**Kick-off: toy quadcopter with camera**

A consumer toy brand wants a radio-controlled quadcopter with a Wi-Fi camera, for children from eight up. We make it under contract, 100,000 a year. It flies indoors and over short grass, and it will hit things.

**Size and mass**
- The brand's carton takes 290 x 290 mm and 115 mm of height, with everything fitted.
- At most 120 g with camera.

**Flight**
- Rating: 3.7 V, 11 W in the hover.
- Six minutes on a charge, and full lift of at least 1.4 times the weight.
- Steered by the brand's 2.4 GHz handset out to 80 m. The child must be able to tell front from rear at dusk.

**Camera**
- Live picture to a phone. The view tilts by hand from level to at least 30 degrees down.
- The camera comes off without tools.
- On the floor, everything under the body stays 30 mm clear.

**Rough use**
- Flying into a flat wall, leaning up to 20 degrees, must not bring a blade against it.
- A 15 N sideways knock at a propeller must not bend its drive. A hard landing puts 8 N on one foot.
- A rotor held still must not overheat anything.
- Parents replace whatever breaks most often with one small screwdriver.

**Charging**
- The battery comes out by hand and charges on the brand's USB lead, which ends in a keyed two-pole connector of 2.0 mm pitch.

**Standards:** EN 71-1 and IEC 62115.

**Maker:** a contract toy factory with a toolroom, plastics moulding, painting, printing, sewing and electronics assembly. Regional suppliers cover castings, sheet metal, turned and formed metal parts, springs, rubber, film, motors, cells and fasteners.

The designer's answer:

**1. What the brief's figures ask of each rotor**

At the 120 g limit each rotor carries 30 g in the hover, and 42 g at 1.4 times the weight. Six minutes at 11 W takes 1.1 Wh. Flight loads hardly stress the frame: 0.42 N at the rotor, 23 mm from the narrowest part of the arm, is 10 N·mm. Knocks, wires and moulding set its sizes.

**2. Large, slow propellers behind a gear**

Ideal hover power rises as the propeller shrinks. Halving the diameter doubles it, to over 20 W, and the cell would have to double too. So I take 114 mm propellers on a 120 mm square, which leaves 6 mm between tips.

I expect about 27 g at 5,500 rpm and 2.5 mN·m. That is 1.44 W at the shaft against an ideal 0.86 W, which is believable but must be measured.

A 7 x 20 mm coreless motor gives 0.64 mN·m/A. Driving directly it would need 2.5 / 0.64 = 3.9 A, or nearly 16 A for four. One spur stage of 11 and 67 teeth, 6.09 to 1 at 85 %, brings that to 0.75 A.

| Each rotor | Needed | Available |
|---|---|---|
| Hover | 2.5 mN·m | 3 mN·m rated |
| Flat out, 7,000 rpm | 4.1 mN·m, so 1.24 A and 42,600 motor rpm | 55,000 x (1 - 1.24 x 0.65 / 3.7) = 43,000 rpm, with 0.6 ohm in the motor and 0.05 in its fuse. The drop in the leads, transistor, shunt and cell has still to be worked out, and may take more than the 400 rpm to spare. This is for bursts only, since 4.1 mN·m is above the rated 3 |
| Speeding up | up to 10 mN·m | 3.1 A gives 10.3 mN·m, up to about 4,100 rpm, but not in all four at once |

**3. One acetal carrier holds each gear mesh**

At module 0.3 the teeth overlap by only 0.6 mm, so the 11.7 mm centre distance must lie in one piece. I could mould the bores into the lower shell, but then four meshes would depend on one large ABS moulding, and one spoilt seat would scrap the airframe. Instead a small carrier takes the motor, pressed by 0.12 mm, and two bronze bushes, 2 x 4 x 2 mm, with centres 13.6 mm apart.

The wheel is acetal and the pinion nylon. Peak tooth load is 10 / 10.05 = 1 N. Lift pulls the wheel's hub against the lower bush.

**4. A shaft that survives the knock**

15 N at the propeller's top, 23.4 mm above the upper bush, on a 1.96 mm shaft gives 351 / 0.74 = 475 MPa. Annealed stainless steel would bend. Type 420 hardened to about 50 HRC has more than twice the strength needed. An acetal adaptor carries the propeller on a flat, under one screw.

**5. Two hollow shells instead of a hub with arms**

Separate tube arms would add a joint at each end, and the leads would have to be threaded through. Two ABS shells with 1 mm walls form body, arms and pods together, and the leads are laid in from above. The arm is about 14 x 14 mm at its narrowest. Seven screws close the shells, with one more at each pod.

**6. Bows that meet the wall first**

Full rings of the same section would have to stand 140 mm apart, making the craft 280 mm wide and about 6 g heavier. I use a bow of 70 mm radius over 92 degrees at each corner, just past the points that face a flat wall. Its outside stands 13 mm beyond the blade tips. It lies some 17 mm below them, so at 20 degrees of lean 13 cos 20° - 17 sin 20° = 6 mm is left. The price is that fingers and thin poles can still reach the blades from above and between the bows. A closed cage would keep fingers out, but at the 120 g limit the lift is only 4 x 42 / 120 = 1.4 times the weight, before its ribs take any thrust. So the blades' square edges must be rounded, and that need is still missed. They are only about 0.8 mm thick, and I have to work out how thick and round they must be and what lift that costs. Then tests flat out on a full cell must show that they don't cut a child's finger. The box carries a warning to keep faces, hair and hands away.

Bows, propellers and legs are polypropylene, which bends before it breaks. Each is held by one small screw with the same cross slot.

**7. Battery above, camera below, one door between**

With camera, lamps and board the craft draws 4 x 0.75 + 0.34 = 3.34 A, or 12.4 W. Six minutes takes 1.24 Wh. A 300 mAh cell holds 1.11 Wh and fails; 400 mAh holds 1.48 Wh.

The cell, 37.5 x 20 x 7.5 mm, lies flat in the belly. Beside it the camera would unbalance the craft, so it clips under the battery door and swings down with it by 75 degrees. The battery's socket is on a loose lead that comes out into the hand. A 3 mm foam pad holds the cell.

The lens barrel tilts by 35 degrees and is held by two O-rings. Legs 58.6 mm high keep the camera off the grass.

**8. Leads and electronics**

- Each arm carries a motor pair and a lamp pair, pinched in forks on either side of its screw boss.
- Motor and lamp plugs differ in size, so they can't be swapped.
- Lamps are green in front and red behind.
- The radio has a 31 mm quarter-wave wire aerial.
- The camera lead loops to a socket in the belly, so the door opens with the camera plugged in.
- A blocked motor draws 3.7 / 0.65 = 5.7 A. The controller reads a current shunt and cuts all four drives when the current has stood 2 A too high for 0.1 s. Its program can fail, so each motor also has a resettable fuse on the board, which holds 2 A and trips at 4 A.

**Making, at 100,000 craft a year**

- **ABS, injection moulded:** shells, door, gear covers, camera halves, lens barrel. Draft is about 1 degree on most walls, less in pilots and seats.
- **Acetal, moulded:** carriers, main gears, adaptors. **Nylon:** pinions.
- **Polypropylene, moulded:** propellers of both hands, guards, legs.
- **Shafts:** headed from wire, knurled, hardened, ground on the journal.
- **Board:** two-layer FR4. **Pad:** die-cut foam.
- **Bought:** motors, bushes, lamps, cell, power switch, motor fuses, connectors, Wi-Fi board, lens module, aerials, O-rings, 34 tapping screws.

**Assembly**

1. Press the bushes and the motor with its pinion into each carrier. Pass the shaft with its gear up through the bushes and press on the adaptor, with a shim setting 0.1 mm of float at each end.
2. Glue lamps and camera socket into the lower shell. Drop in the drives and screw on the gear covers.
3. Screw down the board, plug in the leads and lay them in their forks.
4. Close the upper shell and screw it from below.
5. Add guards and propellers.
6. Stow the battery connector, lay in the cell, snap in the door, fit the legs.
7. Build the camera, clip it on and plug it in.

For service, propeller, guard and leg come off with one screw each. To reach a drive, take off the propellers, the legs and the upper shell, then its gear cover.

**Check against the brief**

| Target | Verdict |
|---|---|
| 290 x 290 x 115 mm | Met: 260 x 260 x 100 mm |
| 120 g | Met by estimate: the pieces add up to about 108 g, over my own budget of 94 g. To be weighed |
| Lift 1.4 times weight | 4 x 42 / 108 = 1.6 by estimate, with the motor fuses counted. At 120 g it is 1.4, with nothing to spare, and the drop in leads and cell still comes off; to be worked out and tested |
| 3.7 V, 11 W | Voltage met. The drives alone take 11 W; with the camera running it is 12.4 W, so missed. I'd ask the brand whether the rating may rise to that |
| Six minutes | 84 % of the cell by calculation; to be tested |
| 80 m, live picture, front and rear at dusk | To be tested |
| Tilt 30 degrees | Met: 35 |
| Camera and battery out by hand | Met: no tool needed. The force it takes a child is to be tested |
| USB lead | Keyed, two poles, 2.0 mm pitch, as asked. Whether the cell's plug mates with the brand's lead, plus to plus, isn't shown: I need the brand's drawing of its connector |
| 30 mm clear | Met for the camera: 43 mm with its lens tilted down. The lead's loop hangs freely at about 33 mm, so that is to be tested |
| Flat wall at 20 degrees | To be tested: 6 mm is left at first touch, and the bow must not give more than that |
| 15 N knock | Shaft met by calculation; the plastic round it to be tested |
| 8 N on a foot | Met by calculation in the leg: about 22 MPa, where polypropylene yields at about 30. Its screw pulls with 8 x (45 - 12) / 12 = 22 N; the thread's hold in the arm is to be tested |
| Rotor held still | Not shown at part throttle: a held motor can draw 2 A without controller or fuse cutting it off, and 2² x 0.6 = 2.4 W heats it, against 0.6 W at its rated 1 A. The controller needs a lower, slower limit as well. If the controller's program fails, each motor's own fuse has to cut it off. Tests must show that it trips in time, yet passes the 3.1 A bursts, which lie between the 2 A that it holds and the 4 A that trip it |
| One screwdriver | Met: one 1.4 mm screw each for propeller, guard and leg |
| EN 71-1, IEC 62115 | Missed so far, by the blades' edges and the latch; the rest is to be tested. The door opens without a tool and the cell is small, so I'd put that to the test house first. The latch must need two separate movements at once, still by hand. I have to work out a second catch that one finger can't free together with the first, and find room for it beside the cell and its leads |

The gear covers are open to air, so grit can reach the teeth. Over grass that stays an open fault: the covers' 3 mm slots and their holes under the shaft and pinion must be closed, and the wear then tested.

The model that follows still has square edges on its blades, the simple latch and open gear covers. It can't be released until all three are changed, the controller has its lower limit, and the brand has answered on the rating and the connector.

design.py (build123d, millimetres) builds the pieces and their assembly, and ends with product, the parts list, where each made piece names the folder of its shop programs. Its other words: bodies: what moves as one, the first standing still; joins: how the copies of a body hold; joints: a tree, each at 0 in the pose drawn; after: joints that move first; holds_by: the pair that keeps a setting, or hand, or load; stops: copies that meet at the end of a range; couples: gears, screws, belts and cables; followers: pushed along until they touch; cables: drawn only; order: each copy with the way it comes from, and how far; show: about six seconds of the product at work; limbs: a latch, tab or flap that bends as part of its piece; yearly: how many are made in a year; spec: the ratings, loads, sizes and flows of such a product; turn: leaves its place by turning; drives: what moves each axis; balances: it walks, flies, swims or balances; tolerances: datums, sizes and fits that matter, by piece. Part 1 of 3:

FILE: design.py
"""Toy quadcopter with Wi-Fi camera. The front is -y, and the craft's left is +x. Heights are from the seam between the shells, unless a piece has its own datum."""
import functools
import math

from build123d import *


# Airframe
ROTOR_PITCH = 120
ARM = ROTOR_PITCH / math.sqrt(2)  # centre to rotor axis
SEAM = 67  # above the floor
WALL, THIN_WALL, CASE_WALL = 1.0, 0.9, 1.2  # of the shells, of their tabs and floors, of the covers' floors and the camera
DRAFT, GRIP, GLUE_GAP = 1, 2.5, 0.1  # GRIP: the length without draft in a seat
BODY_R = 33.5
TAB_X, TAB_L, TAB_H, TAB_Y = 59, 4, 1.4, 5.7  # line the shells up along each arm
FORKS_X, FORK_Y, FORK_GAP, FORK_FLOOR = (43, 55), 3.9, 1.1, -3.2  # pinch a pair of wires on each side of an arm, below the seam
CROSS_RIBS_Y = (-8.4, 9.8)
POD_R = 13.2
DOME_H, DOME_FULL = 13.4, 3.4
BELLY_H, BELLY_FULL = 9.8, 5.5
BLEND_X = 24  # where an arm grows out of the round body
# Along an arm: x, half width, height and fullness above the seam, depth and fullness below it
ARM_ROWS = [
    (28, 18.4, 10.1, 3.1, 8.3, 5.0),
    (32, 13.4, 9.6, 2.8, 8.1, 4.4),
    (37, 10.2, 9.1, 2.5, 7.9, 3.8),
    (45, 7.9, 8.4, 2.3, 7.5, 3.2),
    (54, 7.1, 7.7, 2.3, 7.2, 3.0),
    (62, 6.9, 7.3, 2.3, 7.1, 3.2),
    (68, 7.8, 7.5, 2.2, 7.2, 4.0),
    (74, 10.2, 9.1, 2.1, 7.4, 5.0),
    (80, 12.4, 10.8, 2.0, 7.5, 5.8),
    (ARM, POD_R, 11.5, 2.0, 7.5, 6.0),
]
POD_H = ARM_ROWS[-1][2]

# Upper shell
DISC_R, DISC_Y, DISC_RISE, DISC_CROWN = 20.5, 6, 0.9, 120
BUTTON_R, BUTTON_NECK, BUTTON_ROOT, BUTTON_BEND, SLOT_W = 4.5, 4, 6.6, 4.3, 1.0
VENT_ROWS = [(25, 12, 62, [(19, 28), (43, 52)]), (28.8, 22, 54, [(28, 33), (41, 46)])]  # radius, groove from and to (degrees off the front), slots
GROOVE_DEPTH = 0.3
PAD_OUTLINE = [(41.3, 6.3), (43.5, 2.6), (54.5, 2.6), (57, 6.1)]
PAD_RISE, PAD_SLOT_X, PAD_SLOT_Y, PAD_SLOT_PITCH, PAD_SLOT_L = 0.4, 49, 4.4, 3.7, 2.2
CAP_X, CAP_R, CAP_TOP_R, CAP_TOP, CAP_ROUND = ARM - 12, 5.8, 5.1, 19.4, 3.2
CAP_SLOT_W, CAP_SLOT_R, CAP_SLOT_Z = 2, 3, 12
TOWER_D, TOWER_BORE, TOWER_TOP = 6.1, 4.3, 15
TOWER_RELIEF_D, TOWER_RELIEF_H = 5.1, 1  # room for the stub of the gate on the adaptor's foot

# Screws and their bosses
BIG_SCREW = dict(d=1.7, head=3.2, high=1.41, pilot=1.3, clear=1.9, boss=3.5, bore=3.6)
SMALL_SCREW = dict(d=1.4, head=2.7, high=1.16, pilot=1.1, clear=1.6, boss=3.0, bore=3.0)
SCREW_L, COVER_SCREW_L, POD_SCREW_L, LEG_SCREW_L, PILOT_DEPTH = 5, 8, 14, 8, 4.5
ARM_SCREW_X, SIDE_SCREW_R = 50, 29.2
SHELL_SCREW_SEAT, WELL_D, WELL_RIM = -1.2, 5.5, 0.8
SIDE_SCREW_ANGLES = (0, 180, 270)
ARM_ANGLES = (45, 135, 225, 315)

# Drive
MODULE, PINION_TEETH, GEAR_TEETH, SHIFT, ADDENDUM, BACKLASH = 0.3, 11, 67, 0.3, 1, 0.04
CENTRES = MODULE * (PINION_TEETH + GEAR_TEETH) / 2
MOTOR_D, MOTOR_L, MOTOR_SHAFT, MOTOR_SHAFT_L, MOTOR_Z = 7, 20, 1, 5, -5.2  # coreless motor 7 x 20
MOTOR_PRESS, MOTOR_LIFT, MOTOR_RIB_R = 0.12, 0.3, 2.4  # in its closed sleeve, which grips 8 of its length, and under the ribs of its cap
PINION_W, PINION_BORE, KNURL_H, KNURL_RIBS = 3, 0.95, 0.03, 8  # on the knurled end of the motor's shaft
GEAR_Z, GEAR_W, GEAR_WEB, GEAR_RIM_R, GEAR_HUB_D, GEAR_HUB_L = -10, 2, 0.9, 8.6, 4, 3.9
GEAR_HOLES, GEAR_HOLE_D, GEAR_HOLE_R = 6, 3, 5.6
BUSH_BORE, BUSH_D, BUSH_L = 2, 4, 2  # sintered bush 2 x 4 x 2
BUSH_PRESS, BUSH_SEAT_BAND = 0.1, 0.05  # in its moulded seat, and that seat's tolerance each way
END_FLOAT = 0.1  # at each end, set by a shim while the adaptor is pressed on
SHAFT_Z, SHAFT_L, SHAFT_D, PRESS = -11, 35, 1.96, 0.04  # hardened; one ground diameter runs through both bushes and on into the adaptor
SHAFT_FOOT_D, SHAFT_END_D, SHAFT_END_L = 2.1, 1.8, 7  # the knurled seats of the gear and the adaptor
TUBE_Z, TUBE_TOP, TUBE_D, TUBE_BORE = GEAR_Z + GEAR_HUB_L + END_FLOAT, 9.6, 5.6, 3
PLATE_Z, PLATE_T, PLATE_R, SPIGOT_H, SPIGOT_PLAY = -4.6, 0.8, 11.1, 1.2, 0.05
SLEEVE_D, SLEEVE_TOP, SLEEVE_FOOT, SLEEVE_NOTCH, PINION_PASS = 8.6, 5.5, -6, 3.2, 4.6  # the motor's wires lie in the notch
PLATE_FLAT = 10.7  # sinks the gate on one side of the plate
TAIL_D = 2.8  # the carrier's boss for the cover screw
ADAPTOR_Z, ADAPTOR_TOP, ADAPTOR_D, ADAPTOR_TOP_D, ADAPTOR_FLAT, ADAPTOR_FLAT_L = TUBE_TOP + END_FLOAT, 29, 3.9, 3.5, 1.35, 4.5

# Gear cover and its seat
COVER_Z, COVER_H, COVER_R, COVER_NOSE_R = -11.7, 4.1, 11.7, 4
POD_FLOOR = COVER_Z + COVER_H
OUTER_EAR, INNER_EAR, EAR_D, EAR_T = 12.8, -16.9, 3.8, 2.4
POD_BOSS_D, POD_BOSS_H = 3.6, 4.2  # at the seam; the outer ear's screw goes on into the upper shell
COVER_SLOT_R, COVER_SLOT_W, COVER_SLOT_ARC, COVER_EYE_D, COVER_PINION_D = 5.8, 3, 26, 3, 3.8

# Propeller, from its top
PROP_TOP, PROP_R = 33, 57
PROP_PLAN = [(4, -6), (PROP_R, -5), (PROP_R, 4.8), (12.5, 10.8), (5, 5.2)]  # one blade, leading edge first
PROP_TIP_ROUND = 4
# Along a blade: x, drop of the crown, pitch slope, camber radius, thickness, trailing edge
BLADE_ROWS = [(0, 0, 0, 10, 1.5, 6.6), (6, 0.6, 0.18, 15, 1.4, 9), (13, 1.5, 0.28, 24, 1.2, 11.6), (33, 1.8, 0.25, 22, 1.0, 8.8), (58, 1.8, 0.2, 20, 0.85, 5.6)]
BLADE_EDGE, BLADE_STEP = 0.7, BLADE_ROWS[-1][0] / 16
HUB_D, HUB_END_D, HUB_L, HUB_RECESS_D, HUB_RECESS, HUB_PLAY = 5.8, 5.4, 17.5, 3.3, 3, 0.06
PROP_ANGLES = (128, 46, 135, 40)

# Guard
GUARD_R, GUARD_T, GUARD_ARC, GUARD_TOP, GUARD_MID_H, GUARD_END_H = 70, 1.4, 92, 15.4, 4.6, 2.2
SPOKE_W, SPOKE_ANGLE, SPOKE_FOCUS = 1.4, 29.5, -4.5
SPOKE_ROWS = [(13, 6.3, 2.9), (30, 6.2, 2.7), (45, 7.7, 2.5), (58, 10.4, 2.3), (69.3, 13.7, 2.2)]  # radius, height of its middle, depth
SADDLE_IN, SADDLE_OUT, SADDLE_TOP, SADDLE_FOOT, SADDLE_ARC = 7.9, 14.2, 10.1, 3.4, 112
GUARD_SCREW_R, GUARD_SEAT = 10.1, 8.8

# Leg, from its seat
LEG_X, LEG_SEAT = 32.3, -8.4
LEG_H = SEAM + LEG_SEAT
LEG_PAD_D, LEG_PAD_T, LEG_WEB = 9.5, 2.5, 1.4
LEG_RIB, LEG_HEEL, LEG_HEEL_W = (2.2, 1.5), 12, 2.6  # the rib at its root and tip, and how far out it bears on the arm
LEG_CURVE = [(5.2, -LEG_PAD_T), (21.7, -23), (36, -LEG_H)]
LEG_ROWS = [(0, 9.2, 9), (12, 8.6, 7.2), (28, 7.4, 4.8), (44, 6.6, 3.8), (LEG_H, 7, 4.2)]  # depth, width, reach of the rib
FOOT_W, FOOT_L, FOOT_T = 10.5, 9.3, 1.4
PEG_D, PEG_H, PEG_KEY_W, PEG_KEY_R, PEG_PLAY = 4.8, 2, 1.4, 3.6, 0.1

# Lamps
LED_X, LED_SEAT, LED_D, LED_FLANGE, LED_PITCH, LED_LEG = 64.2, -3.6, 3, 1, 2.54, 4  # 3 mm LED

# Battery bay and door
BELLY, ROOF, BAY_DRAFT = -9.6, 1, 0.6
BAY_W, BAY_FRONT, BAY_REAR, FRAME_W, FRONT_LAND = 27.4, -23.4, 24.3, 35.4, -8.7
DOOR_GAP, DOOR_OPEN, DOOR_FITTED_AT, LATCH_BEND = 0.25, 75, 20, 10
DOOR_OVERTRAVEL = 0.6  # degrees past flush to its stops, since the sill drags the barb back as the door shuts
DOOR_STOP_X, DOOR_RIB_X, DOOR_RIB_T, DOOR_RIB_H, HEEL_H, HEEL_L = 6.8, 10.3, 1.1, 3.8, 1.3, 3
HINGE_Y, HINGE_R, PIN_D, PIN_END, PIN_PLAY = -21, 2.2, 2.6, 16.6, 0.1
HINGE_Z = BELLY + HINGE_R
DOOR_STOP_Z = BELLY + WALL + (BAY_REAR - HINGE_Y) * math.tan(math.radians(DOOR_OVERTRAVEL))
LUG_FLAT_W, LUG_FLAT_DEPTH = 1.8, 0.5  # sinks the gate on one lug, beside the rib that keeps the lug down
CRADLE_X, CRADLE_L, LIP_H, LIP_RAMP = 14.6, 2.4, 0.7, 0.9  # where a pin's floor begins, how far it reaches behind the axis, and its lip
CRADLE_R = PIN_D / 2 + PIN_PLAY
PIN_ENTRY = CRADLE_L + CRADLE_R  # the pins go in this far behind their seats
CRADLE_BACK = HINGE_Y + PIN_ENTRY + CRADLE_R
LATCH_W, LATCH_T, LATCH_GAP, LATCH_Y, LATCH_TOP, LATCH_SILL, LATCH_SILL_Y, LATCH_BITE = 11, 1.2, 1.6, 25.2, 1.6, -6.2, 28, 0.8
LATCH_BARB = LATCH_SILL + 0.2  # the barb clears its sill with the door on its stops, and the foam pushes it down again
BATTERY_L, BATTERY_W, BATTERY_T = 37.5, 20, 7.5
BULKHEAD_Y, BULKHEAD_FOOT = -22.6, -5.2  # a flat face of the bay's front wall takes most of the cell's end, above the swing of the door's lip
BATTERY_Y, BATTERY_Z = BULKHEAD_Y + 0.2 + BATTERY_L / 2, ROOF - BATTERY_T
BATTERY_STOP_W, BATTERY_STOP_Y = 14, BATTERY_Y + BATTERY_L / 2 + 0.75
RAMP_TOP, RAMP_FOOT, RAMP_ANGLE = -1, -3.6, 30  # leads the cell past its stop
BAY_RIBS_Y, BAY_RIB_FOOT = (-12, 11), -2.3
FOAM_L, FOAM_W, FOAM_T, FOAM_ROUND, FOAM_Y = 36, 8, 3, 2, 4.5  # soft open-cell PU, 10 kPa at 30 %: the cell squeezes it by 30 %, a swollen one of 8.2 by 53 %
BATTERY_SOCKET, BATTERY_GRIP, BATTERY_PITCH = (5.9, 4.5, 9), 6, 2  # two-pole wire-to-wire socket on a loose lead
PAIR_Y, PAIR_L = 20.55, BATTERY_SOCKET[2] + BATTERY_GRIP  # socket and plug are stowed across the bay, behind the cell, on the foam
LEAD_WINDOW, LEAD_FORK_Y, LEAD_FORK_GAP = (-13.3, -8.3, -7.5, -1), 14, 2.3  # the socket's lead is gripped on the roof and passes through it

# Flight board
BOARD_W, BOARD_T, BOARD_Z, BOARD_HOLES, BOARD_HOLE_D, BOARD_ROUND = 36, 1.0, 6.2, 25.4, 2, 2
BOARD_TAB_W, BOARD_TAB_Y = 14, 23.5
BATTERY_PAD_Y, POWER_HOLE, PLUG_GRIP = 20.3, 1, 1.8
BATTERY_PADS = [(way * BATTERY_PITCH / 2, BATTERY_PAD_Y) for way in (-1, 1)]  # plus, minus
SWITCH_H, SWITCH_TRAVEL, BUTTON_PLAY, PIP_D, PIP_Y = 5, 0.25, 0.35, 2, -0.6  # tactile switch 6 x 6 x 5

# Camera, from the plane between its halves
CAMERA_W, CAMERA_HALF, CAMERA_FRONT, CAMERA_REAR, CAMERA_NOSE_W, CAMERA_TAPER_Y = 25.4, 6.4, -19.7, 22.5, 22.4, -11
CAMERA_Z = BELLY - CAMERA_HALF
CAMERA_SLOTS = [(6.8, 18, 5, 2.4, 0), (6.3, 5.4, 8, 2.8, 90), (5.6, -2.3, 4.4, 1.5, 0), (6.9, -9.6, 5, 1.4, 90), (3.3, -9.6, 5, 2, 90)]  # x, y, length, width, angle
CAMERA_REAR_SCREW, CAMERA_FRONT_SCREW, CAMERA_WELL_D = (0, 18.3), (8.8, -4.9), 5
BARREL_Y, BARREL_W, BARREL_BACK, BARREL_TILT, BARREL_PLAY = -13.3, 15, 1.6, 35, 0.25
BARREL_R = CAMERA_HALF - CASE_WALL - BARREL_PLAY
TRUNNION_D, TRUNNION_L, CHEEK_T = 3, 1.8, 1.8
RING_CORD, RING_SQUEEZE, RING_GROOVE = 1, 0.15, 1.2  # O-ring 3 x 1 on each trunnion
LENS_RING_D, LENS_REACH, LENS_APERTURE, LENS_D, LENS_L, LENS_BASE = 8.6, 8, 3, 5.5, 4.8, 6
FLEX_W, FLEX_WINDOW_W = 5, 8
CLIP_Y, CLIP_W, CLIP_BITE = 8.2, 5, 0.5
THUMB_OUT, THUMB_GAP, THUMB_DROP, THUMB_TOP = 4.3, 0.9, 5.6, 1.3  # the tab hangs below its clip's root, so that a push swings the hook outward
CLIP_X, CLIP_SEAT, CLIP_SLOT = CAMERA_W / 2 - CASE_WALL, CAMERA_HALF + DOOR_RIB_H + 0.15, 1.2
CAMERA_PEGS, CAMERA_PEG_D = (-6, 12), 2.2
WIFI_W, WIFI_L, WIFI_T, WIFI_Y, WIFI_RIBS = 22.6, 17.8, 0.8, 6.7, (-0.5, 14.2)
LEAD_X, LEAD_PINCH, AERIAL_X, AERIAL_D = 5, 0.65, -8, 1
CAMERA_SOCKET_AT, CAMERA_SOCKET, CAMERA_PITCH = (17, 2.5), (3.2, 5.5, 5), 1.25  # three-pole wire-to-wire socket
CAMERA_SOCKET_SEAT, SOCKET_PAD = BELLY + 3, (7.6, 9.6)

# Where the leads meet the flight board. Each corner has a motor socket on its side edge and a lamp socket on its end edge
CORNERS = {"rear left": (1, 1), "rear right": (-1, 1), "front right": (-1, -1), "front left": (1, -1)}  # in the order of the copies
SOCKET_ASIDE, SOCKET_BACK, SIDE_PINS = 7.5, 1.2, 16.2
MOTOR_SOCKET, MOTOR_PITCH = (4.5, 5.9, 6), 2  # two-pole right-angle socket
ARM_SOCKET, ARM_PITCH, ARM_PINS = (3.6, 4.5, 5.5), 1.5, 14.4  # a smaller one for the lamps, so that the plugs can't be swapped
LINK_SOCKET = (3.6, 6, 5.5)  # the same with three poles, for the lead to the camera's socket
# Plus, minus. Seen from the key, plus is on the same side in all lamp sockets; in the motor sockets it is on one side for A motors and on the other for B
MOTOR_PADS = {(sx, sy): [(sx * SIDE_PINS, sy * (SOCKET_ASIDE + way * MOTOR_PITCH / 2)) for way in (-1, 1)] for sx, sy in CORNERS.values()}
LAMP_PADS = {(sx, sy): [(sx * SOCKET_ASIDE + sy * way * ARM_PITCH / 2, sy * ARM_PINS) for way in (1, -1)] for sx, sy in CORNERS.values()}
CAMERA_PADS = [(SIDE_PINS, way * ARM_PITCH) for way in (1, 0, -1)]  # ground, supply, shutter
RADIO_PAD, WIRE_HOLE = (-12.6, -3.6), 0.8
FUSE_AT, FUSE = (9.5, 7.5), (4.5, 3.2, 0.8)  # one for each motor, on top of the board

UP = (Align.CENTER, Align.CENTER, Align.MIN)
DOWN = (Align.CENTER, Align.CENTER, Align.MAX)


def polar(r, angle):
    return r * math.cos(math.radians(angle)), r * math.sin(math.radians(angle))


def between(rows, x):
    """The row at x, on a smooth curve through the given rows."""
    k = max(0, min(len(rows) - 2, sum(r[0] <= x for r in rows) - 1))

    def slope(i, j):
        a, b, c = rows[max(i - 1, 0)], rows[i], rows[min(i + 1, len(rows) - 1)]
        if a is b or b is c:
            return (c[j] - a[j]) / (c[0] - a[0])
        return ((b[j] - a[j]) / (b[0] - a[0]) * (c[0] - b[0]) + (c[j] - b[j]) / (c[0] - b[0]) * (b[0] - a[0])) / (c[0] - a[0])

    a, b = rows[k], rows[k + 1]
    h = b[0] - a[0]
    t = (x - a[0]) / h
    return [(1 + 2 * t) * (1 - t) ** 2 * a[j] + t * (1 - t) ** 2 * h * slope(k, j) + t * t * (3 - 2 * t) * b[j] + t * t * (t - 1) * h * slope(k + 1, j) for j in range(1, len(a))]


def post(d, z0, z1, draft=DRAFT):
    """A round boss or hole from z0, where it is d across, widening by its draft toward z1."""
    far = d + 2 * abs(z1 - z0) * math.tan(math.radians(draft))
    with BuildPart() as part:
        with Locations((0, 0, min(z0, z1))):
            if draft:
                Cone(*((d / 2, far / 2) if z0 < z1 else (far / 2, d / 2)), abs(z1 - z0), align=UP)
            else:
                Cylinder(d / 2, abs(z1 - z0), align=UP)
    return part.part


def pilot(size, mouth, depth):
    """The cored hole for a tapping screw, from its mouth to that depth above (or below, if negative)."""
    return post(size["pilot"] - 0.05, mouth + depth, mouth - math.copysign(0.3, depth), 0.6)


def seat(d, floor, mouth):
    """A bore that grips near its floor, and has draft from there to its mouth."""
    knee = floor + math.copysign(GRIP, mouth - floor)
    return post(d, floor, knee, 0) + post(d, knee, mouth, 0.6)


def slab(x0, x1, y0, y1, z0, z1, draft=0):
    """A rib, tab or pocket of that plan at z0, widening by its draft toward z1."""
    grow = 2 * abs(z1 - z0) * math.tan(math.radians(draft))
    with BuildPart() as part:
        for z, more in ((z0, 0), (z1, grow)):
            with BuildSketch(Plane.XY.offset(z)):
                with Locations(((x0 + x1) / 2, (y0 + y1) / 2)):
                    Rectangle(abs(x1 - x0) + more, abs(y1 - y0) + more)
            if not draft:
                extrude(amount=z1 - z0)
                break
        else:
            loft(ruled=True)
    return part.part


def shell_screws():
    return [polar(ARM_SCREW_X, a) for a in ARM_ANGLES] + [polar(SIDE_SCREW_R, a) for a in SIDE_SCREW_ANGLES]


def crown(w, h, full, steps=9):
    """Points (across, up) of a section from its rim to its top. full: 2 is an ellipse, 6 is nearly square."""
    turns = [math.pi / 2 * (k / steps) ** (full / 2) for k in range(steps + 1)]
    rises = [math.sin(t) ** (2 / full) for t in turns]
    return [((w - 0.04 * abs(h) * s) * math.cos(t), h * s) for t, s in zip(turns, rises)]


def hull_row(x, side, inset):
    """Half width, height and fullness of the upper (side 1) or lower (-1) shell at x along an arm, inset from the skin."""
    body = [(k, BODY_R * math.sqrt(left := 1 - (k / BODY_R) ** 2), DOME_H * left ** (1 / DOME_FULL), DOME_FULL, BELLY_H * left ** (1 / BELLY_FULL), BELLY_FULL) for k in range(-3, BLEND_X + 1, 3)]
    rows = body + ARM_ROWS + [(2 * ARM - ARM_ROWS[-2][0], *ARM_ROWS[-2][1:])]
    here, ahead, behind = (between(rows, x + step) for step in (0, 1, -1))
    j = 1 if side > 0 else 3
    return (*(here[i] - inset * math.hypot(1, (ahead[i] - behind[i]) / 2) for i in (0, j)), here[j + 1])


@functools.cache
def arm_hull(side, inset):
    """A quarter of the airframe along +x: its share of the body, the arm and the pod."""
    count = 30
    with BuildPart() as arm:
        for k in range(count + 1):
            x = ARM * k / count
            w, h, full = hull_row(x, side, inset)
            half = crown(w, side * h, full)
            points = [Vector(x, y, z) for y, z in half] + [Vector(x, -y, z) for y, z in half[-2::-1]]
            top = Edge.make_spline(points, parameters=list(range(len(points))))
            section = Face(Wire([top, Edge.make_line(points[-1], points[0])]))
            add(section)
        loft()
        for way in (1, -1):
            split(bisect_by=Plane((0, 0, 0), z_dir=(1, way, 0)))
    with BuildPart() as pod:
        revolve(section.split(Plane.XZ), Axis((ARM, 0, 0), (0, 0, 1)), 180)
    return arm.part.fuse(pod.part, glue=True)


def four_arms(quarter):
    first, *others = (quarter.rotate(Axis.Z, angle, transform=True) for angle in ARM_ANGLES)
    return first.fuse(*others, glue=True)


def dome(rise):
    """The round body's top, lifted by rise."""
    points = [(r, z + rise) for r, z in crown(BODY_R, DOME_H, DOME_FULL)[3:]]
    with BuildPart() as part:
        with BuildSketch(Plane.XZ):
            with BuildLine():
                Spline(*points[:-1], (0, points[-1][1]), tangents=(Vector(points[1]) - Vector(points[0]), (-1, 0)))
                Polyline((0, points[-1][1]), (0, 2), (points[0][0], 2), points[0])
            make_face()
        revolve(axis=Axis.Z)
    return part.part


def dome_disc(inset):
    """The raised disc on the dome, with its bevelled rim."""
    with BuildPart() as disc:
        with Locations((0, 0, DOME_H + DISC_RISE - DISC_CROWN)):
            Sphere(DISC_CROWN - inset, rotation=(-90, 0, 0))
        with Locations(Location((0, DISC_Y, DOME_H - 1.3 - 1.3 * inset), (-4.5, 0, 0))):
            Cone(DISC_R + 4, DISC_R - 4, 8, mode=Mode.INTERSECT)
    return disc.part


def motor_cap(inset):
    with BuildPart() as cap:
        with Locations((CAP_X, 0, 2)):
            Cone(CAP_R - inset, CAP_TOP_R - inset, CAP_TOP - inset - 2, align=UP)
        fillet(cap.faces().sort_by(Axis.Z)[-1].edges(), CAP_ROUND - inset)
    return cap.part


def arm_pads():
    with BuildPart() as pads:
        with BuildSketch(Plane.XY.offset(2)):
            with BuildLine():
                Polyline(*PAD_OUTLINE, close=True)
            outline = make_face()
            fillet(outline.vertices(), 0.5)
            mirror(about=Plane.XZ)
        extrude(amount=DOME_H, dir=(0, 0, 1))
        with Locations((0, 0, PAD_RISE)):
            add(arm_hull(1, 0), mode=Mode.INTERSECT)
    return pads.part


def dome_arcs(arcs, width, z):
    """Curved slots round the disc, on both sides of the front, from z upward."""
    with BuildPart() as slots:
        with BuildSketch(Plane.XY.offset(z)):
            for r, start, end in arcs:
                for way in (1, -1):
                    SlotArc(Edge.make_three_point_arc(*(Vector(0, DISC_Y) + Vector(polar(r, -90 + way * a)) for a in (start, (start + end) / 2, end))), width)
        extrude(amount=DOME_H, dir=(0, 0, 1))
    return slots.part


def upper_skin():
    """The upper shell as a solid, with the slots and holes that open outward."""
    with BuildPart() as grooves:
        add(dome_arcs([row[:3] for row in VENT_ROWS], SLOT_W + 0.4, 8))
        add(dome(-GROOVE_DEPTH), mode=Mode.SUBTRACT)
        add(dome_arcs([(row[0], *slot) for row in VENT_ROWS for slot in row[3]], SLOT_W, 8.8))
    with BuildPart() as arm:
        add(arm_hull(1, 0))
        add(motor_cap(0))
        add(arm_pads())
        with Locations((ARM, 0)):
            add(post(TOWER_D, TOWER_TOP, POD_H - 2))
        with Locations((ARM + GUARD_SCREW_R, 0)):
            add(post(SMALL_SCREW["boss"], GUARD_SEAT, 4))
            add(pilot(SMALL_SCREW, GUARD_SEAT, -PILOT_DEPTH), mode=Mode.SUBTRACT)
        with Locations((ARM + OUTER_EAR, 0)):
            add(post(POD_BOSS_D, 0, POD_BOSS_H, -DRAFT))
        with BuildSketch(Plane.XY.offset(CAP_SLOT_Z)):
            with Locations((CAP_X, 0)), PolarLocations(CAP_SLOT_R + 2.2, 4):
                SlotOverall(4.4, CAP_SLOT_W)
        extrude(amount=CAP_TOP, taper=-DRAFT, mode=Mode.SUBTRACT)
        with Locations((CAP_X, 0, CAP_TOP)):
            Hole(0.6, 1.5)
        with BuildSketch(Plane.XY.offset(3.6)):
            with Locations((PAD_SLOT_X, 0)), GridLocations(PAD_SLOT_PITCH, 2 * PAD_SLOT_Y, 3, 2):
                SlotOverall(PAD_SLOT_L, SLOT_W)
        extrude(amount=DOME_H, mode=Mode.SUBTRACT)
    with BuildPart() as skin:
        add(four_arms(arm.part))
        add(grooves.part, mode=Mode.SUBTRACT)
        add(dome_disc(0))
        with BuildSketch(Plane.XY.offset(DOME_H - 1)) as keyhole:  # the slot that frees the power button
            Circle(BUTTON_R + SLOT_W)
            with Locations((0, BUTTON_ROOT / 2)):
                Rectangle(BUTTON_NECK + 2 * SLOT_W, BUTTON_ROOT)
            Circle(BUTTON_R, mode=Mode.SUBTRACT)
            with Locations((0, BUTTON_ROOT / 2)):
                Rectangle(BUTTON_NECK, BUTTON_ROOT, mode=Mode.SUBTRACT)
            fillet(keyhole.vertices().group_by(Axis.Y)[-1], 0.4 * SLOT_W)
        extrude(amount=3, mode=Mode.SUBTRACT)
    return skin.part


def upper_room():
    """The hollow of the upper shell, round its bosses."""
    with BuildPart() as side_boss:
        with Locations((SIDE_SCREW_R, 0)):
            add(post(BIG_SCREW["boss"], 0, DOME_H))
        add(slab(SIDE_SCREW_R + 1.3, BODY_R, -0.45, 0.45, WELL_RIM + 0.3, DOME_H, 0.6))
    with BuildPart() as arm:
        add(arm_hull(1, WALL))
        add(motor_cap(WALL))
        with Locations(*[Location((ARM - CENTRES, 0), angle) for angle in (45, -45)]):  # keep the motor down, on the side away from its wires
            add(slab(MOTOR_RIB_R, CAP_R, -0.45, 0.45, MOTOR_Z + MOTOR_L + MOTOR_LIFT, CAP_TOP, 0.6), mode=Mode.SUBTRACT)
        with Locations((ARM, 0)):
            add(post(TUBE_D + 2 * WALL, TUBE_TOP - 1.2, POD_H), mode=Mode.SUBTRACT)  # centres the carrier and holds it down
            add(post(TUBE_D + 0.1, TUBE_TOP, TUBE_TOP - 2, 6))
            add(post(TOWER_BORE - 0.1, TOWER_TOP + 1, TUBE_TOP - 1, 0.6))
            add(post(TOWER_RELIEF_D, TUBE_TOP + TOWER_RELIEF_H, TUBE_TOP))
            add(post(TOWER_RELIEF_D, TUBE_TOP + TOWER_RELIEF_H, TUBE_TOP + 2 * TOWER_RELIEF_H, -45))
        with Locations((ARM + GUARD_SCREW_R, 0)):
            add(post(SMALL_SCREW["boss"] + 0.2, GUARD_SEAT - PILOT_DEPTH - THIN_WALL, POD_H), mode=Mode.SUBTRACT)
        with Locations((ARM + OUTER_EAR, 0)):
            add(post(SMALL_SCREW["boss"] + 0.2, 0, POD_H), mode=Mode.SUBTRACT)
            add(post(SMALL_SCREW["pilot"] - 0.05, POD_BOSS_H + 0.2, 0, 0.6))
        with Locations((ARM_SCREW_X, 0)):
            add(post(BIG_SCREW["boss"], 0, DOME_H), mode=Mode.SUBTRACT)
    with BuildPart() as room:
        add(four_arms(arm.part))
        add(dome_disc(WALL))
        with Locations(*[Rot(0, 0, a) for a in SIDE_SCREW_ANGLES]):
            add(side_boss.part, mode=Mode.SUBTRACT)
        with Locations(*shell_screws()):
            add(post(BIG_SCREW["pilot"] - 0.05, PILOT_DEPTH, 0, 0.6))
        with Locations((0, PIP_Y)):
            add(post(PIP_D, BOARD_Z + BOARD_T + SWITCH_H + BUTTON_PLAY, DOME_H + 1), mode=Mode.SUBTRACT)  # presses the switch
    return room.part


def make_upper_shell():
    with BuildPart() as shell:
        add(upper_skin())
        add(upper_room(), mode=Mode.SUBTRACT)
    return shell.part


def teardrop(r, nose_r):
    """The outline round the main gear and the pinion, about the rotor axis."""
    lean = math.degrees(math.acos((r - nose_r) / CENTRES))
    (a, b), (c, d) = polar(r, 180 - lean), polar(nose_r, 180 - lean)
    with BuildSketch() as outline:
        with BuildLine():
            ThreePointArc((a, b), (r, 0), (a, -b))
            Line((a, -b), (c - CENTRES, -d))
            ThreePointArc((c - CENTRES, -d), (-CENTRES - nose_r, 0), (c - CENTRES, d))
            Line((c - CENTRES, d), (a, b))
        make_face()
    return outline.sketch


def drop(r, nose_r, z0, z1, taper=0):
    with BuildPart() as part:
        for z, less in ((z0, 0), (z1, abs(z1 - z0) * math.tan(math.radians(taper)))):
            with BuildSketch(Plane.XY.offset(z)):
                add(teardrop(r - less, nose_r - less))
        loft(ruled=True)
    return part.part


def leg_peg(play):
    with BuildPart() as peg:
        with BuildSketch():
            Circle(PEG_D / 2 + play)
            with Locations((PEG_KEY_R / 2, 0)):
                Rectangle(PEG_KEY_R + 2 * play, PEG_KEY_W + 2 * play)
        extrude(amount=PEG_H + play)
        if not play:
            chamfer(peg.faces().sort_by(Axis.Z)[-1].edges(), 0.3)
    return peg.part


def door_cradles():
    """Each pin lies in a round seat with a solid floor. It snaps in from behind, up a ramp and over a lip, while the ribs over the lugs make the door bow."""
    floor = HINGE_Z - PIN_D / 2
    lip, top, ramp = floor + LIP_H, HINGE_Z + PIN_D, HINGE_Y + CRADLE_L
    foot = lip - LIP_RAMP * math.tan(math.radians(RAMP_ANGLE))
    with BuildPart() as cradles:
        with BuildSketch(Plane.YZ.offset(CRADLE_X)):
            with Locations((HINGE_Y, floor + CRADLE_R)):
                Circle(CRADLE_R)
            Polygon((HINGE_Y - CRADLE_R, floor + CRADLE_R), (HINGE_Y, lip), (ramp - LIP_RAMP, lip), (ramp, foot), (CRADLE_BACK, foot), (CRADLE_BACK, top), (HINGE_Y - CRADLE_R, top), align=None)
        extrude(amount=PIN_END + 0.2 - CRADLE_X)
        mirror(about=Plane.YZ)
    return cradles.part


def bay_hollow():
    return slab(-BAY_W / 2, BAY_W / 2, BAY_FRONT, BAY_REAR, BELLY, ROOF, -BAY_DRAFT)


def battery_stop(inset):
    """The rear stop with its ramp, filled out behind; or, inset by a wall, the room behind it."""
    foot = BATTERY_STOP_Y + (RAMP_TOP - RAMP_FOOT) * math.tan(math.radians(RAMP_ANGLE))
    back = foot + 2 * THIN_WALL
    with BuildPart() as stop:
        with BuildSketch(Plane.YZ):
            Polygon((BATTERY_STOP_Y + inset, RAMP_TOP + inset / 4), (foot + inset, RAMP_FOOT + inset / 4), (foot + inset, RAMP_FOOT), (back, RAMP_FOOT), (back + 0.1, ROOF + 2 * WALL),
                    (BATTERY_STOP_Y + inset - 0.05, ROOF + 2 * WALL), align=None)
        extrude(amount=BATTERY_STOP_W, both=True)
        add(slab(-BATTERY_STOP_W / 2, BATTERY_STOP_W / 2, 0, BAY_REAR, RAMP_FOOT, ROOF + 2 * WALL, DRAFT), mode=Mode.INTERSECT)
    return stop.part


def lower_skin():
    """The lower shell as a solid, with what stands above the seam, and the bay, wells and holes that open downward."""
    sx, sy = CAMERA_SOCKET_AT
    with BuildPart() as arm:
        add(arm_hull(-1, 0))
        with Locations((ARM, 0)):
            add(drop(COVER_R, COVER_NOSE_R, POD_FLOOR, PLATE_Z, -DRAFT))
            with Locations((OUTER_EAR, 0)):
                add(post(POD_BOSS_D, 0, POD_FLOOR, -0.6))
            with Locations((INNER_EAR, 0)):
                add(post(EAR_D, POD_FLOOR, PLATE_Z))
            add(drop(COVER_R - THIN_WALL, COVER_NOSE_R - THIN_WALL, POD_FLOOR - 1, PLATE_Z, DRAFT), mode=Mode.SUBTRACT)
            for x, top in ((OUTER_EAR, 0), (INNER_EAR, SLEEVE_FOOT)):
                with Locations((x, 0)):
                    add(post(SMALL_SCREW["clear"], top, POD_FLOOR - 1, 0.6), mode=Mode.SUBTRACT)
        with Locations((LED_X, 0)):
            add(seat(LED_D + GLUE_GAP, LED_SEAT, BELLY), mode=Mode.SUBTRACT)
        with Locations((LEG_X, 0, LEG_SEAT)):
            add(post(LEG_PAD_D, 0, 2.5, 3))
            add(slab(0, LEG_HEEL, -LEG_HEEL_W / 2, LEG_HEEL_W / 2, 0, 2.5, 3))
            add(leg_peg(PEG_PLAY), mode=Mode.SUBTRACT)
            add(pilot(SMALL_SCREW, PEG_H + PEG_PLAY, PILOT_DEPTH), mode=Mode.SUBTRACT)
        for way in (1, -1):
            add(slab(TAB_X - TAB_L / 2, TAB_X + TAB_L / 2, way * TAB_Y, way * (TAB_Y - THIN_WALL), 0, TAB_H))
    with BuildPart() as guide:  # leads the cell in from below, and leaves a way for the leads
        add(slab(BATTERY_W / 2 + 0.5, BAY_W, -0.45, 0.45, BAY_RIB_FOOT, ROOF + WALL, 0.6))
        with BuildSketch(Plane.XZ):
            Polygon((BATTERY_W / 2, BAY_RIB_FOOT), (BATTERY_W / 2 + 1.8, BAY_RIB_FOOT), (BATTERY_W / 2, 0), align=None)
        extrude(amount=1, both=True, mode=Mode.SUBTRACT)
        mirror(about=Plane.YZ)
    with BuildPart() as bay:
        add(bay_hollow())
        add(slab(-BAY_W / 2, BAY_W / 2, BAY_FRONT, BAY_REAR, BELLY, BELLY - 1))
        with Locations(Location((0, BAY_FRONT, FRONT_LAND), (90 - DOOR_OPEN, 0, 0))):  # the frame is open in front, where the open door's heels lie flat on the wall's edge
            add(slab(-BAY_W / 2, BAY_W / 2, -2 * WALL, WALL, 0, -2 * WALL))
        add(slab(-BATTERY_W / 2, BATTERY_W / 2, BAY_FRONT - WALL, BULKHEAD_Y, BULKHEAD_FOOT, ROOF + WALL, BAY_DRAFT), mode=Mode.SUBTRACT)
        add(slab(-LATCH_W / 2 - 0.3, LATCH_W / 2 + 0.3, BAY_REAR - 1, LATCH_SILL_Y, LATCH_SILL, BELLY - 1, DRAFT))
        add(slab(-LATCH_W / 2 - 0.3, LATCH_W / 2 + 0.3, BAY_REAR - 1, LATCH_SILL_Y, LATCH_SILL, 0, -DRAFT))
        with Locations(*[(0, y) for y in BAY_RIBS_Y]):
            add(guide.part, mode=Mode.SUBTRACT)
        add(battery_stop(0), mode=Mode.SUBTRACT)
        for way in (1, -1):  # stop the door, and seat the battery's plug and socket clear of the latch
            add(slab(way * DOOR_STOP_X - 0.45, way * DOOR_STOP_X + 0.45, PAIR_Y + BATTERY_SOCKET[1] / 2 + 0.2, BAY_REAR + 1, DOOR_STOP_Z, ROOF + WALL, 0.6), mode=Mode.SUBTRACT)
            add(slab(way * DOOR_STOP_X - 0.45, way * DOOR_STOP_X + 0.45, PAIR_Y - 1, BAY_REAR, BATTERY_Z + BATTERY_SOCKET[0], ROOF + WALL), mode=Mode.SUBTRACT)
        add(slab(-CRADLE_X, CRADLE_X, HINGE_Y - CRADLE_R, CRADLE_BACK, BELLY - 1, HINGE_Z + CRADLE_R + LIP_H + PIN_PLAY))  # the way in for the door's pins
        add(slab(-PIN_END - 0.2, PIN_END + 0.2, HINGE_Y + CRADLE_L, CRADLE_BACK, BELLY - 1, HINGE_Z))
        for way in (1, -1):  # keep the door's lugs down, and with them its pins in their seats
            add(slab(way * (BATTERY_W / 2 + 0.5), way * (BATTERY_W / 2 + 0.5 + THIN_WALL), BAY_FRONT - WALL, HINGE_Y + CRADLE_L, HINGE_Z + HINGE_R + PIN_PLAY, ROOF + WALL, 0.6), mode=Mode.SUBTRACT)
        add(slab(sx - (CAMERA_SOCKET[0] + GLUE_GAP) / 2, sx + (CAMERA_SOCKET[0] + GLUE_GAP) / 2, sy - (CAMERA_SOCKET[1] + GLUE_GAP) / 2, sy + (CAMERA_SOCKET[1] + GLUE_GAP) / 2, BELLY, CAMERA_SOCKET_SEAT))
    with BuildPart() as skin:
        add(four_arms(arm.part))
        with BuildSketch(Plane.XY.offset(BELLY)):  # the flat frame round the door and the camera's socket
            with Locations((0, (BAY_FRONT + BAY_REAR) / 2)):
                RectangleRounded(FRAME_W, BAY_REAR - BAY_FRONT + 2 * WALL, 1)
            with Locations((0, LATCH_SILL_Y - 2)):
                RectangleRounded(LATCH_W + 3, 6.4, 1)
            with Locations((sx + 0.6, sy - 0.4)):
                RectangleRounded(*SOCKET_PAD, 1)
        extrude(amount=3)
        add(slab(-BAY_W / 2 - THIN_WALL, BAY_W / 2 + THIN_WALL, BAY_FRONT - THIN_WALL, BAY_REAR + THIN_WALL, 0, ROOF + WALL, -BAY_DRAFT))  # the bay's roof
        for way in (1, -1):
            add(slab(way * LEAD_FORK_GAP / 2, way * (LEAD_FORK_GAP / 2 + THIN_WALL), LEAD_FORK_Y - 1, LEAD_FORK_Y + 1, ROOF + WALL, ROOF + WALL + 2.5))
        with GridLocations(BOARD_HOLES, BOARD_HOLES, 2, 2):
            add(post(BIG_SCREW["boss"], BOARD_Z, ROOF + WALL))
        with Locations(*shell_screws()):
            add(post(WELL_D, 0, WELL_RIM, 0))
            add(post(BIG_SCREW["bore"], SHELL_SCREW_SEAT, BELLY, 0.6), mode=Mode.SUBTRACT)
        add(bay.part, mode=Mode.SUBTRACT)
    return skin.part


def lower_room():
    """The hollow of the lower shell, round its bay, bosses, ribs and seats."""
    sx, sy = CAMERA_SOCKET_AT
    with BuildPart() as fork:
        add(slab(-0.45, 0.45, FORK_Y - 1.7, POD_R, -0.3, BELLY, 0.6))
        add(slab(-1, 1, FORK_Y - FORK_GAP / 2, FORK_Y + FORK_GAP / 2, FORK_FLOOR, 0, 3), mode=Mode.SUBTRACT)
        mirror(about=Plane.XZ)
    with BuildPart() as in_arm:
        with Locations((LED_X, 0)):
            add(post(LED_D + 2.2, LED_SEAT, BELLY))
        with Locations((ARM, 0)):
            add(drop(POD_R, COVER_NOSE_R + 1.2, PLATE_Z, BELLY))
            with Locations((OUTER_EAR, 0)):
                add(post(SMALL_SCREW["boss"] + 0.2, 0, BELLY))
            with Locations((INNER_EAR, 0)):
                add(post(EAR_D, SLEEVE_FOOT, BELLY))
                add(post(TAIL_D + 0.2, SLEEVE_FOOT, 0), mode=Mode.SUBTRACT)
            with Locations((-CENTRES, 0)):
                add(post(SLEEVE_D + 0.4, SLEEVE_FOOT, 0, 0), mode=Mode.SUBTRACT)
        with Locations((LEG_X, 0)):
            add(post(2 * PEG_KEY_R + 2, LEG_SEAT + PEG_H + WALL + PEG_PLAY, BELLY))
            add(post(SMALL_SCREW["boss"], LEG_SEAT + PEG_H + PILOT_DEPTH + 1.1, BELLY))
        add(slab(LEG_X, ARM_SCREW_X, -0.45, 0.45, LEG_SEAT + 5.5, BELLY, 0.6))  # backs the leg's heel
        for way in (1, -1):
            add(slab(TAB_X - TAB_L / 2, TAB_X + TAB_L / 2, way * (TAB_Y - THIN_WALL), way * (TAB_Y + 2), 0, BELLY, 0.6))
        with Locations((ARM_SCREW_X, 0)):
            add(post(WELL_D, 0, BELLY, 0.6))
        with Locations(*[(x, 0) for x in FORKS_X]):
            add(fork.part)
    with BuildPart() as arm:
        add(arm_hull(-1, WALL))
        add(in_arm.part, mode=Mode.SUBTRACT)
    with BuildPart() as in_body:
        add(slab(-BAY_W / 2 - THIN_WALL, BAY_W / 2 + THIN_WALL, BAY_FRONT - THIN_WALL, BAY_REAR + THIN_WALL, 0, BELLY, BAY_DRAFT))
        add(slab(-FRAME_W / 2, FRAME_W / 2, HINGE_Y - PIN_D / 2 - 1.3, CRADLE_BACK + WALL, HINGE_Z + CRADLE_R + WALL, BELLY, DRAFT))
        add(slab(-LATCH_W / 2 - 1.3, LATCH_W / 2 + 1.3, BAY_REAR, LATCH_SILL_Y + 1.2, LATCH_SILL, BELLY))
        add(slab(BAY_W / 2, sx + 2.6, sy - 3.7, sy + 3.7, CAMERA_SOCKET_SEAT, BELLY))
        with Locations(*[Rot(0, 0, a) for a in SIDE_SCREW_ANGLES]):
            with Locations((SIDE_SCREW_R, 0)):
                add(post(WELL_D, 0, BELLY, 0.6))
            add(slab(SIDE_SCREW_R, BODY_R, -1.8, 1.8, 0, BELLY, 0.6))
        for y in CROSS_RIBS_Y:
            add(slab(-BODY_R, BODY_R, y - 0.45, y + 0.45, -4, BELLY, 0.6))
    with BuildPart() as room:
        add(four_arms(arm.part))
        add(in_body.part, mode=Mode.SUBTRACT)
        add(door_cradles())
        with Locations(*shell_screws()):
            add(post(BIG_SCREW["boss"] + 0.15, 0, WELL_RIM + 1, 3))
            add(post(BIG_SCREW["clear"], SHELL_SCREW_SEAT - 0.5, 0.5, 0))
        with GridLocations(BOARD_HOLES, BOARD_HOLES, 2, 2):
            add(pilot(BIG_SCREW, BOARD_Z, -PILOT_DEPTH))
        add(battery_stop(THIN_WALL))
        add(slab(*LEAD_WINDOW, ROOF, ROOF + 2 * WALL))
        add(slab(-LATCH_W / 2 - 0.5, LATCH_W / 2 + 0.5, BAY_REAR - 1.7, LATCH_SILL_Y, 0, ROOF + 2 * WALL))  # window for the latch
    return room.part


def make_lower_shell():
    with BuildPart() as shell:
        add(lower_skin())
        add(lower_room(), mode=Mode.SUBTRACT)
    return shell.part


def gear_outline(teeth, shift):
    """Involute teeth of 20 degrees; the first one points along +x."""
    pitch_r = MODULE * teeth / 2
    base_r, root_r, tip_r = pitch_r * math.cos(math.radians(20)), pitch_r + MODULE * (shift - 1.25), pitch_r + MODULE * (shift + ADDENDUM)
    involute = lambda r: math.tan(a := math.acos(base_r / r)) - a
    thick = MODULE * (math.pi / 2 + 2 * shift * math.tan(math.radians(20))) - BACKLASH
    half = lambda r: math.degrees(thick / 2 / pitch_r + involute(pitch_r) - involute(max(r, base_r)))
    flank = [(r := max(root_r, base_r)), (r + tip_r) / 2, tip_r]
    with BuildLine() as tooth:
        for way in (1, -1):
            ThreePointArc(*(polar(r, way * half(r)) for r in flank))
            if root_r < base_r:
                Line(polar(root_r, way * half(root_r)), polar(base_r, way * half(base_r)))
        Line(polar(tip_r, -half(tip_r)), polar(tip_r, half(tip_r)))
        Line(polar(root_r, half(root_r)), polar(root_r, 360 / teeth - half(root_r)))
    return Face(Wire([edge.rotate(Axis.Z, 360 * k / teeth, transform=True) for k in range(teeth) for edge in tooth.edges()]))


def make_main_gear():
    with BuildPart() as gear:
        with BuildSketch():
            add(gear_outline(GEAR_TEETH, -SHIFT))
        extrude(amount=GEAR_W)
        add(post(2 * GEAR_RIM_R, GEAR_WEB, GEAR_W, 3), mode=Mode.SUBTRACT)
        add(post(GEAR_HUB_D, GEAR_HUB_L, 0))
        with PolarLocations(GEAR_HOLE_R, GEAR_HOLES):
            Hole(GEAR_HOLE_D / 2, GEAR_W)
        with Locations((0, 0, GEAR_HUB_L)):
            CounterSinkHole((SHAFT_FOOT_D - PRESS) / 2, SHAFT_FOOT_D / 2 + 0.25, GEAR_HUB_L, 90)
    return gear.part


def make_pinion():
    with BuildPart() as pinion:
        with BuildSketch():
            add(gear_outline(PINION_TEETH, SHIFT))
        extrude(amount=PINION_W)
        with Locations((0, 0, PINION_W)):
            CounterSinkHole(PINION_BORE / 2, PINION_BORE / 2 + 0.3, PINION_W, 90)
    return pinion.part


SHAFT_KNURL = TUBE_Z - END_FLOAT - 0.3 - SHAFT_Z  # the gear's seat ends here
SHAFT_STEP = SHAFT_L - SHAFT_END_L  # the adaptor's knurled seat begins here
ADAPTOR_BORE_L = SHAFT_Z + SHAFT_L - ADAPTOR_Z


def make_rotor_shaft():
    with BuildPart() as shaft:
        with BuildSketch(Plane.XZ):
            with BuildLine():
                Polyline((0, 0), (SHAFT_FOOT_D / 2 - 0.2, 0), (SHAFT_FOOT_D / 2, 0.3), (SHAFT_FOOT_D / 2, SHAFT_KNURL), (SHAFT_D / 2, SHAFT_KNURL), (SHAFT_D / 2, SHAFT_STEP - 0.3),
                         (SHAFT_END_D / 2, SHAFT_STEP), (SHAFT_END_D / 2, SHAFT_L - 0.4), (SHAFT_END_D / 2 - 0.2, SHAFT_L), (0, SHAFT_L), close=True)
            make_face()
        revolve(axis=Axis.Z)
    return shaft.part

def adaptor_body(play):
    """The tapered peg with its drive flat that the propeller sits on."""
    length = ADAPTOR_TOP - ADAPTOR_Z
    with BuildPart() as peg:
        Cone(ADAPTOR_D / 2 + play, ADAPTOR_TOP_D / 2 + play, length, align=UP)
        add(slab(ADAPTOR_FLAT + play, ADAPTOR_D, -ADAPTOR_D, ADAPTOR_D, length - ADAPTOR_FLAT_L - 4 * play + (0.6 if play else 0), length, DRAFT), mode=Mode.SUBTRACT)
    return peg.part


def make_propeller_adaptor():
    with BuildPart() as adaptor:
        add(adaptor_body(0))
        chamfer(adaptor.faces().sort_by(Axis.Z)[-1].edges(), 0.2)
        with Locations(Plane.XY.rotated((180, 0, 0))):
            CounterSinkHole((SHAFT_D - PRESS) / 2, SHAFT_D / 2 + 0.2, ADAPTOR_BORE_L - SHAFT_END_L, 90)
            Hole((SHAFT_END_D - PRESS) / 2, ADAPTOR_BORE_L)
        Hole(SMALL_SCREW["pilot"] / 2, ADAPTOR_TOP)
    return adaptor.part


def make_drive_carrier():
    opening = COVER_R - THIN_WALL - (PLATE_Z - POD_FLOOR + 1) * math.tan(math.radians(DRAFT))
    with BuildPart() as carrier:
        add(post(2 * (opening - SPIGOT_PLAY), PLATE_Z, PLATE_Z - SPIGOT_H, 0))  # centres the gear in the pod
        chamfer(carrier.faces().sort_by(Axis.Z)[0].edges(), 0.3)
        add(post(2 * (opening - SPIGOT_PLAY - PLATE_T), PLATE_Z, PLATE_Z - SPIGOT_H), mode=Mode.SUBTRACT)
        add(slab(-2 * CENTRES, -0.6 * opening, -CENTRES, CENTRES, PLATE_Z, PLATE_Z - SPIGOT_H), mode=Mode.SUBTRACT)
        add(drop(PLATE_R, SLEEVE_D / 2 - 0.2, PLATE_Z, PLATE_Z + PLATE_T))
        add(slab(-PLATE_R, PLATE_R, PLATE_FLAT, POD_R, PLATE_Z, PLATE_Z + PLATE_T), mode=Mode.SUBTRACT)
        add(post(TUBE_D - BUSH_PRESS / 2, TUBE_TOP, PLATE_Z, 0.6))  # the pressed bush widens it
        add(post(TUBE_D + 0.2, TUBE_Z, PLATE_Z))
        add(slab(-CENTRES + MOTOR_D / 2, -TUBE_D / 2 + 0.5, -0.35, 0.35, SLEEVE_TOP, PLATE_Z, 0.6))
        with Locations((INNER_EAR, 0)):  # the cover screw draws the carrier down on the lower shell
            add(post(TAIL_D, PLATE_Z, SLEEVE_FOOT + PILOT_DEPTH + THIN_WALL, -0.6))
            add(post(TAIL_D, PLATE_Z, SLEEVE_FOOT, 0))
        with Locations((-CENTRES, 0)):
            add(post(SLEEVE_D, SLEEVE_TOP, PLATE_Z, 0.6))
            add(post(SLEEVE_D, SLEEVE_FOOT, PLATE_Z, 0))
            add(seat(MOTOR_D - MOTOR_PRESS, MOTOR_Z, SLEEVE_TOP), mode=Mode.SUBTRACT)
        with Locations((INNER_EAR, 0)):
            add(pilot(SMALL_SCREW, SLEEVE_FOOT, PILOT_DEPTH), mode=Mode.SUBTRACT)
        with Locations((-CENTRES, 0, SLEEVE_TOP)):
            Cone(MOTOR_D / 2 - 0.1, MOTOR_D / 2 + 0.2, 0.6, align=DOWN, mode=Mode.SUBTRACT)
            Hole(PINION_PASS / 2, MOTOR_L)
        add(slab(-CENTRES - SLEEVE_D, -CENTRES, -FORK_GAP / 2, FORK_GAP / 2, SLEEVE_NOTCH, SLEEVE_TOP + 1, DRAFT), mode=Mode.SUBTRACT)
        with Locations((0, 0, TUBE_TOP), Location((0, 0, TUBE_Z), (180, 0, 0))):
            CounterSinkHole((BUSH_D - BUSH_PRESS) / 2, BUSH_D / 2 + 0.2, BUSH_L, 60)
        add(post(TUBE_BORE, TUBE_Z + BUSH_L, TUBE_TOP, 0.6), mode=Mode.SUBTRACT)
    return carrier.part


def make_gear_cover():
    with BuildPart() as cover:
        add(drop(COVER_R, COVER_NOSE_R, 0, -COVER_H, DRAFT))
        fillet(cover.faces().sort_by(Axis.Z)[0].edges(), 0.9)
        with Locations((OUTER_EAR, 0), (INNER_EAR, 0)):
            add(post(EAR_D, -EAR_T, 0, 0))
            add(post(SMALL_SCREW["head"] + 0.2, -EAR_T, -COVER_H, 0), mode=Mode.SUBTRACT)
            Hole(SMALL_SCREW["clear"] / 2, COVER_H)
        add(drop(COVER_R - WALL, COVER_NOSE_R - WALL, 0, CASE_WALL - COVER_H, DRAFT), mode=Mode.SUBTRACT)
        with BuildSketch(Plane.XY.offset(-COVER_H)):
            for middle in range(45, 360, 90):
                SlotArc(Edge.make_three_point_arc(*(polar(COVER_SLOT_R, middle + a * COVER_SLOT_ARC / 2) for a in (-1, 0, 1))), COVER_SLOT_W)
            Circle(COVER_EYE_D / 2)
            with Locations((-CENTRES, 0)):
                Circle(COVER_PINION_D / 2)
        extrude(amount=CASE_WALL, dir=(0, 0, 1), mode=Mode.SUBTRACT)
    return cover.part


def blade_section(x, hand):
    """(y, top, thickness) across the propeller at x. hand: 1 turns clockwise (A), -1 anticlockwise (B)."""
    rows = [(-BLADE_ROWS[1][0], BLADE_ROWS[1][1], -BLADE_ROWS[1][2], *BLADE_ROWS[1][3:]), *BLADE_ROWS]
    fall, slope, camber, thick, trail = between(rows, abs(x))
    lead, way = -BLADE_ROWS[0][-1], hand * (1 if x >= 0 else -1)
    across = [(lead + (trail - lead) * i / 6, BLADE_EDGE + (thick - BLADE_EDGE) * math.sin(math.pi * i / 6)) for i in range(7)]
    return sorted((way * y, -fall - slope * y - y * y / (2 * camber), t) for y, t in across)


def propeller(hand):
    with BuildPart() as plan:
        with BuildSketch(Plane.XY.offset(-HUB_L)) as outline:
            with BuildLine():
                Polyline(*[(way * x, way * hand * y) for way in (1, -1) for x, y in PROP_PLAN], close=True)
            make_face()
            fillet([v for v in outline.vertices() if abs(v.X) > PROP_R - 1], PROP_TIP_ROUND)
            fillet([v for v in outline.vertices() if abs(v.X) < PROP_R / 2], 2)
        extrude(amount=HUB_L + 2, dir=(0, 0, 1))
    with BuildPart() as prop:
        for k in range(-16, 17):
            x = k * BLADE_STEP
            top, under = ([Vector(x, y, z - part * t) for y, z, t in blade_section(x, hand)] for part in (0, 1))
            add(Face(Wire([*(Edge.make_spline(side, parameters=list(range(7))) for side in (top, under)), *(Edge.make_line(top[i], under[i]) for i in (0, -1))])))
        loft()
        add(plan.part, mode=Mode.INTERSECT)
        with Locations((0, 0, -HUB_L)):
            Cone(HUB_END_D / 2, HUB_D / 2, HUB_L - 1.15, align=UP)
        with Locations((0, 0, ADAPTOR_Z - PROP_TOP)):
            add(adaptor_body(HUB_PLAY), mode=Mode.SUBTRACT)
        with Locations((0, 0, -HUB_L)):
            Cone(ADAPTOR_D / 2 + 0.2, ADAPTOR_D / 2 - 0.2, 0.6, align=UP, mode=Mode.SUBTRACT)
        add(post(HUB_RECESS_D, -HUB_RECESS, 1), mode=Mode.SUBTRACT)
        Hole(SMALL_SCREW["clear"] / 2, HUB_L)
    return prop.part


def make_propeller_a():
    return propeller(1)


def make_propeller_b():
    return propeller(-1)


def spoke(start, angle):
    """A spoke along the line that leaves (start, 0) at that angle."""
    ux, uy = polar(1, angle)
    with BuildPart() as part:
        for k in range(7):
            r = SPOKE_ROWS[0][0] + (SPOKE_ROWS[-1][0] - SPOKE_ROWS[0][0]) * k / 6
            run = math.sqrt(r * r - (start * uy) ** 2) - start * ux
            z, depth = between(SPOKE_ROWS, r)
            with BuildSketch(Plane((start + run * ux, run * uy, z), x_dir=(-uy, ux, 0), z_dir=(ux, uy, 0))):
                RectangleRounded(SPOKE_W, depth, 0.45)
        loft()
    return part.part


def make_guard():
    with BuildPart() as bow:
        with BuildSketch(Plane.XZ.rotated((0, 0, -GUARD_ARC / 2))):
            with BuildLine():
                knee, lean = GUARD_TOP - GUARD_END_H / 2 - 0.6, 0.08
                Polyline((GUARD_R - 0.3, GUARD_TOP), (GUARD_R, GUARD_TOP - 0.4), (GUARD_R, knee - 0.3), (GUARD_R - lean, knee - GUARD_MID_H), (GUARD_R - GUARD_T + lean, knee - GUARD_MID_H),
                         (GUARD_R - GUARD_T, knee - 0.3), (GUARD_R - GUARD_T, GUARD_TOP - 0.4), (GUARD_R - GUARD_T + 0.3, GUARD_TOP), close=True)
            make_face()
        revolve(axis=Axis.Z, revolution_arc=GUARD_ARC)
        with BuildSketch(Plane.YZ):  # the bow is deepest in its middle
            with BuildLine():
                end = polar(GUARD_R + 1, GUARD_ARC / 2)[1]
                ThreePointArc((-end, GUARD_TOP - GUARD_END_H), (0, GUARD_TOP - GUARD_MID_H), (end, GUARD_TOP - GUARD_END_H))
                Polyline((end, GUARD_TOP - GUARD_END_H), (end, 0), (-end, 0), (-end, GUARD_TOP - GUARD_END_H))
            make_face()
        extrude(amount=GUARD_R + 1, dir=(1, 0, 0), mode=Mode.SUBTRACT)
    with BuildPart() as guard:
        with BuildSketch(Plane.XZ.rotated((0, 0, -SADDLE_ARC / 2))):  # the saddle follows the pod
            with BuildLine():
                Polyline((SADDLE_IN, SADDLE_FOOT), (SADDLE_IN, SADDLE_TOP), (SADDLE_OUT - 2.4, SADDLE_TOP), (SADDLE_OUT, SADDLE_TOP - 2.2), (SADDLE_OUT, SPOKE_ROWS[0][1] - 1), (SADDLE_OUT - 0.3, SADDLE_FOOT), close=True)
            make_face()
            Ellipse(POD_R - 0.1, POD_H + 0.05, mode=Mode.SUBTRACT)
        revolve(axis=Axis.Z, revolution_arc=SADDLE_ARC)
        add(spoke(0, 0))
        for way in (1, -1):
            add(spoke(SPOKE_FOCUS, way * SPOKE_ANGLE))
        add(bow.part)
        with Locations((GUARD_SCREW_R, 0)):
            add(post(SMALL_SCREW["boss"] + 0.15, GUARD_SEAT, SADDLE_FOOT, 1.5), mode=Mode.SUBTRACT)
            Hole(SMALL_SCREW["clear"] / 2, 2 * SADDLE_TOP)
        with Locations((OUTER_EAR, 0)):  # straddles the pod screw's boss
            add(post(POD_BOSS_D + 0.2, POD_BOSS_H + 0.2, 0, 1.5), mode=Mode.SUBTRACT)
    return guard.part
